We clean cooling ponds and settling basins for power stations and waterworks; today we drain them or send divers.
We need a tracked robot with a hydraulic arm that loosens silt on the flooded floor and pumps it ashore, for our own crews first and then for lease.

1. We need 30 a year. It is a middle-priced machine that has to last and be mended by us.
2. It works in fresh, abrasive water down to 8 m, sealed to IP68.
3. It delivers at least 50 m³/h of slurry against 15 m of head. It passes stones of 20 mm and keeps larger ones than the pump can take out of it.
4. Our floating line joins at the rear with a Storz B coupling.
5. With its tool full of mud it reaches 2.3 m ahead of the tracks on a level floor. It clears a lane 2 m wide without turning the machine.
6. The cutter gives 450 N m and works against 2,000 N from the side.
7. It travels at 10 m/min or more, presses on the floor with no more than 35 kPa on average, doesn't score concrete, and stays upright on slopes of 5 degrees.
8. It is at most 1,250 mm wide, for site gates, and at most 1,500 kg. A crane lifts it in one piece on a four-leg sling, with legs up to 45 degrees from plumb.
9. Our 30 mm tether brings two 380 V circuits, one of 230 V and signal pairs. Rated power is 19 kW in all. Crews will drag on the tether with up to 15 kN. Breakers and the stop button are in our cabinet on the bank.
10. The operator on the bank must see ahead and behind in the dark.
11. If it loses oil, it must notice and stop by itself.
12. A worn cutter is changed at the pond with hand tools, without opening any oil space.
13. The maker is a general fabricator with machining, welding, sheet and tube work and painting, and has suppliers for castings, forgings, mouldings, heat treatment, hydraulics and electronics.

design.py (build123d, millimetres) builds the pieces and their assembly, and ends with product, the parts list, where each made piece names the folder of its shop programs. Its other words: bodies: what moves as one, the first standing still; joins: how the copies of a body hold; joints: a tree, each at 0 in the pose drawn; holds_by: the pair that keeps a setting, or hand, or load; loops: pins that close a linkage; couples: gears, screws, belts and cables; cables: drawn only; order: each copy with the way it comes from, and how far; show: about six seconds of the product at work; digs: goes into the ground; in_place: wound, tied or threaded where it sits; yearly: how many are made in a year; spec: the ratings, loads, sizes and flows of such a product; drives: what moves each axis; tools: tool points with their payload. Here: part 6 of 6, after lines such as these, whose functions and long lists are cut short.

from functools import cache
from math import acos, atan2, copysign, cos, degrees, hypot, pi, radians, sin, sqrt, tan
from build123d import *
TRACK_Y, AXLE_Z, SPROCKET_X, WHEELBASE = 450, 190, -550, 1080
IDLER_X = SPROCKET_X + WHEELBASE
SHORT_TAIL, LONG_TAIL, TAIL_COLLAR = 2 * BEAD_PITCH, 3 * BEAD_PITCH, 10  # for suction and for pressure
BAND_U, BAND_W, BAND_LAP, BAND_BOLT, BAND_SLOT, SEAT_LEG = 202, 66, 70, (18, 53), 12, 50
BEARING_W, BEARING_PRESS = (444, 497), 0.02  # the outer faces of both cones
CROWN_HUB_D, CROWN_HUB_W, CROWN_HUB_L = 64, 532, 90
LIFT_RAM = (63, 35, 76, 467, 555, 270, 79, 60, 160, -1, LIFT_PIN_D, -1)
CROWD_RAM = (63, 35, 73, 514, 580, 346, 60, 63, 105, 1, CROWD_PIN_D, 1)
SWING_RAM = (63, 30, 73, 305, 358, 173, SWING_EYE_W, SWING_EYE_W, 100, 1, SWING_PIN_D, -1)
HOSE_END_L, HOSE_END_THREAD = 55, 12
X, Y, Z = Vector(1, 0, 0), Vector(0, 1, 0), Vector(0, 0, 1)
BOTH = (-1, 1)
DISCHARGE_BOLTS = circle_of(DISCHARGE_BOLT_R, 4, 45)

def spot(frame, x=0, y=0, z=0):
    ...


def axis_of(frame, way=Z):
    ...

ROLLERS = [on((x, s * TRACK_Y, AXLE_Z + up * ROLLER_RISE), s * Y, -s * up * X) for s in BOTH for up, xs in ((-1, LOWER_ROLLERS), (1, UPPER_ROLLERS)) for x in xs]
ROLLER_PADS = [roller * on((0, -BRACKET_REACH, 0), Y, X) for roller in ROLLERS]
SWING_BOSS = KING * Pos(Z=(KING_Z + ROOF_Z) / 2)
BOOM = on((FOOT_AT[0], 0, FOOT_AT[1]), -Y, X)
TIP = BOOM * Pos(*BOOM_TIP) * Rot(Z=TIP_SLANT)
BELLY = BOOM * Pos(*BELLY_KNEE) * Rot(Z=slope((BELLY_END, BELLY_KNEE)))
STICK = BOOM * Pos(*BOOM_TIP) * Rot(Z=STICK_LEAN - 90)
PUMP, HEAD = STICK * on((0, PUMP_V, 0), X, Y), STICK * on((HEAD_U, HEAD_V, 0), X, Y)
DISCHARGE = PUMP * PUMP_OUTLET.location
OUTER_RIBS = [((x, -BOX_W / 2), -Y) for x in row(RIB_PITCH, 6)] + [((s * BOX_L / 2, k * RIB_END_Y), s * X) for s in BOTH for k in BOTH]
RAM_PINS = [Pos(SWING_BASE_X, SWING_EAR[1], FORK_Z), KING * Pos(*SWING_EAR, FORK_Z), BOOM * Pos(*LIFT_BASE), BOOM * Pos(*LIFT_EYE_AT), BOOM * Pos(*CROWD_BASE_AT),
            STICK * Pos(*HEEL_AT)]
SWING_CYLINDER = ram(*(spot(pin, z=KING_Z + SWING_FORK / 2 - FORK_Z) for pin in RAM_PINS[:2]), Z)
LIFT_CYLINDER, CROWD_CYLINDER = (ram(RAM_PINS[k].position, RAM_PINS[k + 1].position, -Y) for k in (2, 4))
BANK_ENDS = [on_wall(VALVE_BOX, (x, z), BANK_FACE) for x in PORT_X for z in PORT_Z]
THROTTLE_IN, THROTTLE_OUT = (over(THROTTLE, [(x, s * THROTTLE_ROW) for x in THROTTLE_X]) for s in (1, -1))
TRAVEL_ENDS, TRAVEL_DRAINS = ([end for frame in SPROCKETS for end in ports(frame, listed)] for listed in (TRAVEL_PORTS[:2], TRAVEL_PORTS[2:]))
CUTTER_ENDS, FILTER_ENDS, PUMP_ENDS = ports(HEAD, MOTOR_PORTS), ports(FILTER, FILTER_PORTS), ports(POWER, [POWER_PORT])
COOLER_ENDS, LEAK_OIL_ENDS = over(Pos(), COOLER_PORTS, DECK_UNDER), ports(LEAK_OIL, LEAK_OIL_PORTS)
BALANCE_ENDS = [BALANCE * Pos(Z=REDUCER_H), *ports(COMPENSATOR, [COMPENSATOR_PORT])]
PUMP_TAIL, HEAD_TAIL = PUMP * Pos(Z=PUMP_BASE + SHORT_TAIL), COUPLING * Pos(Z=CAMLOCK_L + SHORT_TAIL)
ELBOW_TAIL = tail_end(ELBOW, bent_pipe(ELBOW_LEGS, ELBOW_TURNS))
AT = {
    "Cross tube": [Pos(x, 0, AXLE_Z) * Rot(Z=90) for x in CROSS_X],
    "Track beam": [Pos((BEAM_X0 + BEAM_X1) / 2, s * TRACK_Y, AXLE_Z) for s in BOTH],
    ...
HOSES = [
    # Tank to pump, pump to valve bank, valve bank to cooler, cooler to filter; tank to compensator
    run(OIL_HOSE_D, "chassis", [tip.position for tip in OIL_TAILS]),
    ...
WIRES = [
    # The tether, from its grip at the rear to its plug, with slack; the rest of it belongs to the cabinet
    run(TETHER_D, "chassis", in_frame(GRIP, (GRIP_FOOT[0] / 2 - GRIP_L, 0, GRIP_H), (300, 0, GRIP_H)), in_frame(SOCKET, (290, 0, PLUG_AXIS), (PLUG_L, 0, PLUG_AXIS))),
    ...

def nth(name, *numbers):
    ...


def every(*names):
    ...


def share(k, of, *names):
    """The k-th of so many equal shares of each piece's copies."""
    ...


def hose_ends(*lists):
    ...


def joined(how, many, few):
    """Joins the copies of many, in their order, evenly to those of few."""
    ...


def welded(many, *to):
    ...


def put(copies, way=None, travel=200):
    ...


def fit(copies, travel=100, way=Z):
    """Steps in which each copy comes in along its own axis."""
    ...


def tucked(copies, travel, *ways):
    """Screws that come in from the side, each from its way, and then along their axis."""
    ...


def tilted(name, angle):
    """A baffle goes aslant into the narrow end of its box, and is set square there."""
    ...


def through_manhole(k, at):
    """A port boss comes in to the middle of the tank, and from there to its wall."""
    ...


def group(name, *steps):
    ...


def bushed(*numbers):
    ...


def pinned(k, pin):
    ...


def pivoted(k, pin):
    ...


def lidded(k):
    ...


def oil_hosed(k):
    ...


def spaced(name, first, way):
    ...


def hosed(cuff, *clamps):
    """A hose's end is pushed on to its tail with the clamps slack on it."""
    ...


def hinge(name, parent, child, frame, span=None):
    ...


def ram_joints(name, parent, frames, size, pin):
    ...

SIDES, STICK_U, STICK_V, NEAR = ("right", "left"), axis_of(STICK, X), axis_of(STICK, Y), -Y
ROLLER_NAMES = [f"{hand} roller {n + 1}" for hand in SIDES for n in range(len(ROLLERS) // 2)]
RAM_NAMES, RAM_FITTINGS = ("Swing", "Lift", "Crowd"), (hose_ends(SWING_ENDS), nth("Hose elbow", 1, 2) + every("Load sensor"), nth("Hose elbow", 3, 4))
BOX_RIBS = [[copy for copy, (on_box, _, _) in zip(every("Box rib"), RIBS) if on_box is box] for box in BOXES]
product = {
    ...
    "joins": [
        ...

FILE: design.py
        *welded("Idler guide", "Track beam"), *welded("Tension lug", "Idler guide"), *welded(nth("Lashing ring", 1, 3), "Track beam"),
        *welded(nth("Lashing ring", 2, 4), nth("Idler guide", 1, 3)),
        *welded("Rail", nth("Cross tube", 1), nth("Cross tube", 2), "Bulkhead"), *welded("Rail cap", "Rail"), *welded("Ballast boss", "Rail"), *welded("Leg", "Rail"), *welded("Leg pad", "Leg"),
        *welded(nth("Leg", 3, 6), "Bulkhead"),
        *welded(every("Lower ram lug", "Upper ram lug"), nth("Cross tube", 2)), *welded("Swing yoke", "Bulkhead", "Swing boss"),
        *welded("Bulkhead brace", "Bulkhead", nth("Cross tube", 2)), *welded("Lug stop", "Upper ram lug"),
        *welded(every("Deck side", "Deck end", "Deck bearer"), "Deck"), *welded(every("Deck end", "Deck bearer"), nth("Deck side", 1), nth("Deck side", 2)),
        *welded(every("Tank shell", "Tank wall", "Tank back", "Tank front"), "Tank floor"),
        *welded(every("Tank wall", "Tank back", "Tank front", "Cover ring"), "Tank shell"),
        *welded("Box wall", "Box floor", "Box flange"), *welded(every("Port wall", "Gland wall"), "Box floor", "Box wall", "Box flange"),
        *welded(BOX_RIBS[0], nth("Box flange", 1), nth("Box wall", 1)), *welded(BOX_RIBS[1], nth("Box flange", 2)),
        *welded(BOX_RIBS[1][:len(OUTER_RIBS)], nth("Box wall", 2)), *welded(BOX_RIBS[1][len(OUTER_RIBS):], "Gland wall"),
        *welded("Tray post", nth("Box floor", 2)),
        *welded("Port boss", every(*["Tank shell"] * 3, "Tank wall", "Tank front", "Tank back", *["Tank floor"] * 2)), *welded("Socket boss", "Gland wall"),
        *welded("Crush tube", "Top bearer"),
        *welded("Top side", "Top bearer", "Top end", "Top stub"), *welded("Rear stringer", "Top bearer", "Top end"),
        *welded("Front stringer", "Top bearer", "Top stub"),
        *welded(nth("Post cap", 1, 3), "Top bearer"), *welded(nth("Post cap", 2, 4), "Top stub"), *welded("Post", "Post cap", "Post foot"),
        *welded("Post gusset", "Post", "Post foot"), *welded("Lifting eye", "Post"),
        *welded(nth("Lamp tab", 1, 2), nth("Top stub", 2)), *welded(nth("Lamp tab", 3, 4) + every("Outlet plate"), "Top end"),
        *welded("Riser plate", "Top bearer", "Riser pipe"), *welded("Front stringer", "Riser bearer"), *welded("Riser hanger", "Riser bearer", "Riser pipe"),
        *welded("Frame nut", ["Rear stringer-1", "Front stringer-1", "Front stringer-1"]),
        *welded(every("Riser coupling", "Riser elbow"), "Riser pipe"),
        *welded("Kingpost cheek", "Kingpost floor", "Kingpost web", "Kingpost roof"), *welded("Kingpost web", "Kingpost floor", "Kingpost roof"),
        *welded(every("Kingpost web", "Kingpost cheek"), "Kingpost tube"), *welded("Swing ear", nth("Kingpost cheek", 1)),
        *welded("Pin stop", ["Swing ear-1", "Kingpost cheek-2", "Boom ear-2", "Boom lug-2", "Heel doubler-2"]),
        *welded("Boom side", "Boom back", "Boom belly", "Foot boss", "Boom ear", "Tip plate"), *welded(every("Knee baffle", "Sensor pad"), nth("Boom side", 2)),
        *welded("Hose ring", nth("Boom ear", 2)), *welded("Boom ear", "Ear bridge"),
        *welded(every("Boom side", "Boom back", "Boom belly"), "Foot baffle", "Tip baffle", "Fork baffle"),
        *welded("Boom lug", "Boom back"), *welded("Boom hose guide", nth("Boom ear", 1)),
        *welded("Stick side", "Stick back", "Stick belly", "Heel doubler", "Seat foot", "Cage foot"), *welded("Heel doubler", "Stick boss"),
        *welded(every("Stick side", "Stick back", "Stick belly"), "Heel baffle", "Nose baffle"),
        *welded("Nose doubler", "Stick side"), *welded("Bolt sleeve", nth("Nose doubler", 1), nth("Nose doubler", 2)), *welded("Seat foot", "Band seat"),
        *welded(every("Cage foot", "Cage end", "Cage front"), "Pump cage"),
        *welded(every("Cage front", "Stick hose guide"), "Cage end"), *welded(every("Tank back", "Tank front"), "Tank wall"),
        *welded(every("Elbow flange", "Hose tail"), "Outlet elbow"), *welded(every("Head rim", "Head rib", "Head floor", "Head cheek", "Hood roof"), "Head shell"),
        *welded(every("Hood wall", "Seal guard"), "Head floor"), *welded(every("Hood wall", "Neck socket"), "Hood roof"), *welded("Hood wall", "Head shell"),
        *welded("Suction neck", "Head lid", "Head coupling"),
        *welded("Crown blade", "Crown hub", "Crown ring"), *welded("Cutter tooth", "Crown blade"),
        *welded("Pin cap", every("Swing pin", "Foot pin", "Stick pin")),
        *joined("press", "Pivot bush", every("Swing boss", "Foot boss", "Stick boss")),
        *joined("press", "Pivot seal", "Pivot bush"), *joined("snap", "Neck seal", "Neck socket"),
        *joined("press", "Bearing cone", "Cutter shaft"), *joined("press", "Face seal ring", every("Bearing housing", "Seal sleeve")),
        *joined("press", "Shaft seal", "Seal sleeve"),
        *joined("snap", "Hose grommet", "Head shell"), *joined("snap", every("Deck trim", "Ring grommet"), every("Deck", "Hose ring")),
        *joined("snap", "Bulkhead trim", "Bulkhead"),
        *joined("press", "Hose clamp sleeve", every("Boom hose guide", "Stick hose guide")),
        *joined("glue", "Leak probe", "Box floor"),
        *joined("press", "Oil hose end", every("Suction elbow", "Power unit")), *joined("clamp", "Oil hose clamp", "Oil hose end"),
        *joined("press", every("Suction hose end", "Delivery hose end", "Outlet hose end"),
                every("Slurry pump", "Head coupling", "Hose tail", "Riser coupling", "Riser elbow", "Outlet coupling")),
        *joined("clamp", nth("Hose clamp", 1, 2), "Suction hose end"), *joined("clamp", every("Hose clamp")[2:], every("Delivery hose end", "Outlet hose end")),
    ],
    "joints": [
        *(hinge(f"{hand} {wheel}", "chassis", f"{hand} {wheel}", Pos(x, s * TRACK_Y, AXLE_Z) * Rot(X=-90)) for hand, s in zip(SIDES, BOTH)
          for wheel, x in (("sprocket", SPROCKET_X), ("idler", IDLER_X))),
        *(hinge(name, "chassis", name, Pos(frame.position) * Rot(X=-90)) for name, frame in zip(ROLLER_NAMES, ROLLERS)),
        {**hinge("swing", "chassis", "kingpost", SWING_BOSS, [-45.5, 45.2]), "holds_by": every("Swing barrel", "Swing rod")},
        {**hinge("boom", "kingpost", "boom", BOOM, [-92.3, 8.5]), "holds_by": every("Lift barrel", "Lift rod")},
        {**hinge("stick", "boom", "stick", STICK, [-9.2, 101.2]), "holds_by": every("Crowd barrel", "Crowd rod")},
        hinge("cutter", "stick", "cutter", HEAD * Pos(Z=sum(BEARING_W) / 2)),
        hinge("impeller", "stick", "impeller", PUMP * Pos(Z=BAND_U)),
        *ram_joints("swing", "chassis", SWING_CYLINDER, SWING_RAM, RAM_PINS[0]),
        *ram_joints("lift", "kingpost", LIFT_CYLINDER, LIFT_RAM, RAM_PINS[2]),
        *ram_joints("crowd", "boom", CROWD_CYLINDER, CROWD_RAM, RAM_PINS[4]),
    ],
    "loops": [{"between": [rod, link], "at": list(pin.position), "axis": list(axis_of(pin))}
              for rod, link, pin in zip(("swing rod", "lift rod", "crowd rod"), ("kingpost", "boom", "stick"), RAM_PINS[1::2])],
    "couples": [{"follows": f"{hand} idler", "drive": f"{hand} sprocket", "between": [f"Idler-{k}", f"Sprocket-{k}"], "belt": f"Track-{k}"}
                for k, hand in enumerate(SIDES, 1)]
    + [{"follows": name, "drive": f"{SIDES[k]} sprocket", "between": [f"Roller wheel-{n + 1}", f"Sprocket-{k + 1}"], "belt": f"Track-{k + 1}"}
       for n, name in enumerate(ROLLER_NAMES) for k in [2 * n // len(ROLLERS)]],
    # Peaks are at the relief valve's 16 MPa; a cylinder's peak is its push on its longest lever. Rated, for swing and stick, is the pull on the shortest lever.
    # The boom lifts by pushing: rated is its push at 12 MPa at full reach, and over the whole range 16 MPa gives 1.5 times weight and payload or more.
    # A cylinder's brake is its holding valve
    "drives": [
        *({"joint": f"{hand} sprocket", "by": [f"Travel motor-{k}", f"Travel hub-{k}"], "rated": 900, "peak": 1200, "speed": 80, "brake": True}
          for k, hand in enumerate(SIDES, 1)),
        {"joint": "swing", "by": every("Swing barrel", "Swing rod"), "rated": 3000, "peak": 6000, "speed": 10, "brake": True},
        {"joint": "boom", "by": every("Lift barrel", "Lift rod"), "rated": 6600, "peak": 8800, "speed": 12, "brake": True},
        {"joint": "stick", "by": every("Crowd barrel", "Crowd rod"), "rated": 4000, "peak": 10500, "speed": 18, "brake": True},
        {"joint": "cutter", "by": every("Cutter motor", "Cutter motor shaft"), "rated": 350, "peak": 562, "speed": 432},
        {"joint": "impeller", "by": every("Slurry pump", "Pump rotor"), "rated": 25, "peak": 55, "speed": 17400},
    ],
    # The payload is the slurry in pump and hoses and the mud on the crown, taken at its weight in air
    "tools": [{"on": "Crown hub-1", "at": list(spot(HEAD, z=CROWN_HUB_W + CROWN_HUB_L)), "payload_kg": 35}],
    "digs": every("Cutter tooth", "Crown blade", "Crown ring", "Crown hub", "Hub washer", "Wedge washer", "Hub bolt"),
    # Supply, all through the tether socket from the cabinet on the bank. Each circuit has its breaker and 30 mA earth-leakage trip there,
    # and the stop button drops both motor contactors and the 230 V. The earth core goes from the terminals to its own post in the box, and to both motors.
    #   380 V 22 A, terminals, power gland 1, 4 x 4 mm2: power unit; its oil (16 MPa, 27 L/min) drives tracks, cylinders and cutter through the valve bank.
    #       The bank's inlet spills what no section takes at 1.2 MPa over the load (0.5 kW with the spools centred); all oil returns through cooler and filter.
    #   380 V 15 A, terminals, power gland 2, 4 x 2.5 mm2: slurry pump, 60 m3/h against 20 m
    #   230 V 1.2 A, terminals: fused 24 V 10 A supply, which feeds the control board, and through it the network switch and both cameras
    # Control board, with a fuse in each branch: twelve solenoid outputs whose current is regulated up to 1.1 A (valve lead; three at a time),
    # two lamp outputs of 1.25 A (lamp leads), the switch's supply, RS-485 to the terminals, a tilt sensor, and inputs for oil level and oil temperature,
    # pump temperature, the leak probe of each box, and four 4 to 20 mA loops: depth, the compensator's reserve, the boom's angle and the lift cylinder's pressure
    # (each through a gland of its own). Travel brakes and holding valves close by spring when the oil stops.
    # Oil loss: a reserve under 2 L, or one that falls faster than the rods take oil, centres the valves and has the cabinet drop the power unit.
    "cables": HOSES + WIRES,
    "order": [
        *group("", put("Cross tube"), put(nth("Track beam", 1), -Y), put(nth("Track beam", 2), Y), fit("Beam cap"), put("Motor plate", -X),
               fit("Roller bracket"), put("Idler guide", X), put("Tension lug", X),
               fit("Lashing ring"), put("Rail", Z), fit("Rail cap"), fit("Ballast boss"), put("Leg", Z), put("Leg pad", Z), put("Lower ram lug", X), put("Upper ram lug", Z),
               fit("Lug stop", 30),
               put("Bulkhead", X), put("Bulkhead brace", Z, 300), put("Swing yoke", X), put("Swing boss", Z, 220),
               [put(nth("Roller body", k) + nth("Roller wheel", k), axis_of(pad), 100) for k, pad in enumerate(ROLLER_PADS, 1)], fit("Roller bolt", 60), bushed(1, 2),
               fit("Bulkhead trim", 40))["steps"],
        *(step for k, out in ((1, -Y), (2, Y)) for step in (
            put([f"Travel motor-{k}", f"Travel hub-{k}"], out, 300), *fit(share(k - 1, 2, "Travel motor bolt"), 160), put(f"Sprocket-{k}", out),
            *fit(share(k - 1, 2, "Sprocket screw")),
            put([f"Idler-{k}", f"Idler hub-{k}"], X, 300), put(f"Idler axle-{k}", out, 250),
            {"put": [f"Track-{k}"], "in_place": "wound"},  # an endless track is levered on with the idler slid back
            put(f"Tension nut-{2 * k - 1}", out, 60), put(f"Tension nut-{2 * k}", -out, 60), *fit(share(k - 1, 2, "Tension screw"), 85))),
        *fit(hose_ends(TRAVEL_ENDS, TRAVEL_DRAINS), 30),
        {"put": every("Swing barrel", "Swing rod"), "path": [list(-Y * 14), list(X * 600)]},
        *pinned(1, "Fork pin-1"), *fit(RAM_FITTINGS[0]), *fit(nth("Grease nipple", 4, 5), 20),
        group("kingpost", put("Kingpost web"), put("Kingpost tube", X), put("Kingpost roof", Z), put("Kingpost cheek", Z, 300), put("Kingpost floor", -Z),
              put("Swing ear", NEAR), fit(nth("Pin stop", 1, 2), 30)),
        put("@kingpost", X, 300), *pivoted(1, "Swing pin"), *pinned(2, "Fork pin-2"),
        group("deck", put("Deck"), put("Deck side", -Z), put("Deck end", -Z), put("Deck bearer", -Z), fit("Deck trim", 40),
              put("Oil cooler", -Z), fit("Cooler screw"), fit(hose_ends(COOLER_ENDS)), fit("Twin clamp"), fit("Clamp bolt")),
        put("@deck", Z), *fit("Deck screw"),
        put("Power unit", Z), *fit("Power unit washer", 540), *fit("Power unit bolt", 540),
        group("tank", put("Tank floor"), put("Tank shell", Z, 400), put("Tank wall", Y), put("Tank back", -X), put("Tank front", X),
              [through_manhole(k, at) for k, at in enumerate(AT["Port boss"], 1)], fit("Cover ring"), fit("Cover gasket"), fit("Tank cover"), fit("Cover bolt"),
              fit("Return filter"), fit("Level switch", 200), fit("Filler cap"), fit("Sight glass"), fit("Drain plug"), fit("Port reducer"),
              fit("Leak oil manifold"), fit(hose_ends(FILTER_ENDS))),
        put("@tank", Z, 600), *fit("Suction elbow", 130), *oil_hosed(1), *oil_hosed(2), put(every("Compensator", "Tether grip"), Z), *fit("Reserve sensor"),
        {"put": hose_ends(LEAK_OIL_ENDS[:1]), "path": [list(Y * 40), list(-Z * 55), list(Y * 800)]},

        *(step for end in hose_ends(PUMP_ENDS, LEAK_OIL_ENDS[1:], BALANCE_ENDS) for step in fit([end], 60)),
        *(put([copy], -X, 400) for copy in every("Ballast plate")), *fit("Ballast bolt"),
        group("valve box", put("Box floor-1"), put("Box wall-1", Z), put("Port wall", Z), put("Box flange-1", Z), fit(BOX_RIBS[0], way=X),
              group("bank", put("Valve bank"), fit("Bank seal", 20)), {"put": ["@bank"], "path": [list(-Y * 6), list(Z * 300)]}, fit(nth("Leak probe", 1), 300),
              fit("Bank screw"), fit(hose_ends(BANK_ENDS)), fit(nth("Signal gland", 4)), lidded(1)),
        group("electric box", put("Box floor-2"), fit("Tray post"), put("Box wall-2", Z), put("Gland wall", Z), put("Socket boss", Y, 40), put("Box flange-2", Z),
              fit(BOX_RIBS[1], way=X),
              group("tray", put("Tray"), fit("Standoff"), fit("Control board"), fit("Board screw"),
                    put(every("Power supply", "Terminal strip", "Network switch"), Z), fit("Unit screw")),
              put("@tray", Z, 300), fit("Tray screw"), fit(nth("Leak probe", 2), 300), fit("Earth lug", 300), fit("Earth screw", 300),
              fit(nth("Signal gland", 1, 2, 3) + every("Lead gland", "Power gland", "Tether socket", "Depth sensor")), lidded(2)),
        put("@valve box", Z, 400), put("@electric box", Z, 400), *fit("Hold-down bolt", 40), *fit("Vent valve"),
        put(every("Tether plug", "Locking sleeve"), -Y, 30),
        group("top frame", put("Top bearer"), fit("Crush tube"), put("Top side", Z), put("Top end", Z), put("Top stub", Z),
              put(every("Rear stringer", "Front stringer"), Z), put("Riser bearer", Z), fit("Frame nut", 30), put("Post cap", -Z), put("Post", -Z), put("Post foot", -Z),
              fit("Post gusset"), fit("Lifting eye", 40, X), fit("Lamp tab", way=X),
              fit("Outlet plate"), put("Riser plate", Z), put("Riser pipe", -Z), put("Riser hanger", X), put("Riser coupling", X),
              put("Riser elbow", Z),
              group("throttle", put("Throttle block"), fit("Needle valve"), fit(hose_ends(THROTTLE_IN, THROTTLE_OUT))), put("@throttle", -Z),
              fit("Throttle bolt", 120), fit("Throttle nut", 14),
              put(every("Camera", "Lamp"), -Z), fit("Lamp bolt"), fit("Outlet coupling"), fit("Outlet bolt"),
              hosed("Delivery hose end-2", 5, 6), hosed("Outlet hose end-1", 7, 8), hosed("Outlet hose end-2", 9, 10)),
        put("@top frame", Z, 700), *fit("Post bolt", 330),
        group("boom", put("Boom side-2"), put(every("Foot baffle", "Knee baffle", "Fork baffle"), NEAR), put(every("Boom back", "Boom belly"), NEAR),
              put("Boom side-1", NEAR), tilted("Tip baffle", 25), put("Foot boss", NEAR),
              put(nth("Boom ear", 1) + nth("Tip plate", 1), NEAR), put(nth("Boom ear", 2) + nth("Tip plate", 2), Y), put("Boom lug", (Z - X).normalized()),
              put("Ear bridge", -axis_of(BELLY, Y)), fit(nth("Pin stop", 3, 4), 30), put("Boom hose guide", NEAR), put("Hose ring", Y), fit("Sensor pad"),
              fit("Ring grommet", 50), bushed(3, 4), fit("Angle sensor"), fit("Sensor screw")),
        put("@boom", (X + Z).normalized(), 300), *pivoted(2, "Foot pin"),
        put(every("Lift barrel", "Lift rod"), X), *spaced("Long spacer", 1, X), *spaced("Long spacer", 3, X), *pinned(3, "Kingpost pin-1"), *pinned(4, "Ear pin-1"),
        *fit(RAM_FITTINGS[1]), *fit(nth("Grease nipple", 6, 7), 20),
        group("stick", put("Stick side-2"), put(every("Heel baffle", "Nose baffle"), NEAR), put(every("Stick back", "Stick belly"), NEAR), put("Stick side-1", NEAR),
              [put(share(k, 2, "Heel doubler", "Nose doubler", "Seat foot", "Cage foot"), way) for k, way in enumerate((NEAR, Y))],
              put("Bolt sleeve", NEAR), put("Stick boss", NEAR), fit(nth("Pin stop", 5), 30),
              put(every("Band seat", "Pump cage"), STICK_V), put("Cage end", STICK_U), put("Cage front", STICK_V), put("Stick hose guide", NEAR), bushed(5, 6)),
        put("@stick", axis_of(TIP, X), 300), *pivoted(3, "Stick pin"),
        put(every("Crowd barrel", "Crowd rod"), (Z - X).normalized()), *spaced("Short spacer", 1, (Z - X).normalized()), *spaced("Short spacer", 3, Z),
        *pinned(5, "Heel pin-1"), *pinned(6, "Heel pin-2"), *fit(RAM_FITTINGS[2]), *fit(nth("Grease nipple", 8, 9), 20),
        {"put": every("Slurry pump", "Pump rotor"), "path": [list(STICK_U * -(SHORT_TAIL + 0.5)), list(STICK_V * 400)]}, *tucked("Pump bolt", 30, Y, -Y, Y, -Y),
        put("Pump band", STICK_V), *fit("Band bolt"),
        *fit("Elbow gasket"), group("elbow", put("Outlet elbow"), put("Elbow flange", NEAR), fit("Hose tail")), put("@elbow", Y),
        *tucked("Elbow bolt", 35, *(axis_of(DISCHARGE, Vector(at).normalized()) for at in DISCHARGE_BOLTS)),
        *hosed("Suction hose end-1", 1), *hosed("Delivery hose end-1", 3, 4),
        group("head", put("Head shell"), put("Head rib", -STICK_U), put("Head rim", -STICK_U),
              group("hood", put("Head floor"), put("Hood wall", -STICK_U), put("Hood roof", -STICK_U), fit("Neck socket"), put("Seal guard", STICK_U)),
              put("@hood", STICK_U), put("Head cheek", -STICK_V), put("Hose grommet", NEAR, 40), fit("Neck seal", 40), fit("Inlet screen"), fit("Screen screw"),
              group("spindle", put("Bearing housing"),
                    group("shaft", put("Cutter shaft"), put(share(0, 2, "Bearing cone", "Bearing cup"), STICK_U, 300), put("Bearing spacer", STICK_U, 300)),
                    put("@shaft", -STICK_U, 320), put(share(1, 2, "Bearing cone", "Bearing cup"), STICK_U),
                    put(share(0, 2, "Face seal", "Face seal ring"), STICK_U), put("Pilot seal", -STICK_U),
                    put(every("Cutter motor", "Cutter motor shaft"), -STICK_U), fit("Cutter motor screw", 300), fit(hose_ends(CUTTER_ENDS))),
              put("@spindle", -STICK_U, 700), fit("Housing screw"), fit("Oil plug", 60), put("Seal spacer", STICK_U), put("Shaft seal", STICK_U),
              group("sleeve", put("Seal sleeve"), put(share(1, 2, "Face seal", "Face seal ring"), -STICK_U)),
              put("@sleeve", STICK_U), fit("Spindle nut"), fit("Hub key"),
              group("crown", put("Crown hub"), fit("Crown blade", way=X), put("Crown ring", -STICK_U), fit("Cutter tooth", 20)),
              put("@crown", STICK_U, 300), fit("Hub washer"), fit("Wedge washer"), fit("Hub bolt"),
              group("lid", put("Suction neck"), put("Head lid", -STICK_U), fit("Head coupling")),
              {"put": ["@lid"], "path": [list(STICK_U * -13), list(STICK_U * -26 + STICK_V * 14), list(STICK_U * -400)]},
              fit("Head lid bolt"), hosed("Suction hose end-2", 2)),
        put("@head", STICK_V, 300), put("Head shim", -STICK_V), *fit("Head bolt", 175), *fit("Head washer"), *fit("Head nut"), *fit("Hose clamp sleeve", 50, X),
    ],
    "show": [
        {"move": {"boom": 6, "right sprocket": 120, "left sprocket": 120}, "seconds": 1},
        {"move": {"stick": 60, "boom": -26, "swing": 30, "cutter": 360, "impeller": 1440}, "seconds": 1.5},
        {"move": {"swing": -30, "stick": 55, "boom": -30, "cutter": 1080, "impeller": 4320}, "seconds": 2},
        {"move": {"swing": 0, "stick": 0, "boom": 0, "cutter": 1440, "impeller": 5760}, "seconds": 1.5},
    ],
    # With its tank full it stands on a forward slope of about 30 degrees as drawn. At full reach, 3.0 m from the boom's foot, that is about 20 with the head empty,
    # and about 10 with the payload; 6.3 kN m at the foot tips it in air, and about 4.6 under water. The board works out that moment from the lift pressure
    # and the boom's angle, and holds it to about 60%: 3.9 kN m in air, 2.8 under water, and 0.11 less for each degree of forward slope. The arm slows to half speed
    # over the last tenth, and at the limit only moves in or sets down. It then carries the payload to 2.6 m, and in air has 15 degrees in hand.
    # It is craned by its four eyes, with the sling's legs up to 45 degrees from plumb, at a factor of 2 or more.
    "spec": {
        "grams": 1300000,
        "volts": 380, "watts": 19000, "ip": 68,
        "loads": [{"joint": "cutter", "newton_metres": 450}, {"on": "Crown hub-1", "newtons": 2000, "way": [0, 1, 0]}],
        "flows": [{"of": "oil", "bar": 160, "in": list(spot(THROTTLE_IN[0], z=HOSE_END_L - 5)), "out": list(spot(THROTTLE_OUT[0], z=HOSE_END_L - 5)), "bore": 4},
                  {"of": "water", "bar": 2, "in": list(spot(PUMP_TAIL, z=-5)), "out": list(spot(ELBOW_TAIL, z=-5)), "bore": 25}],  # slurry
    },
}
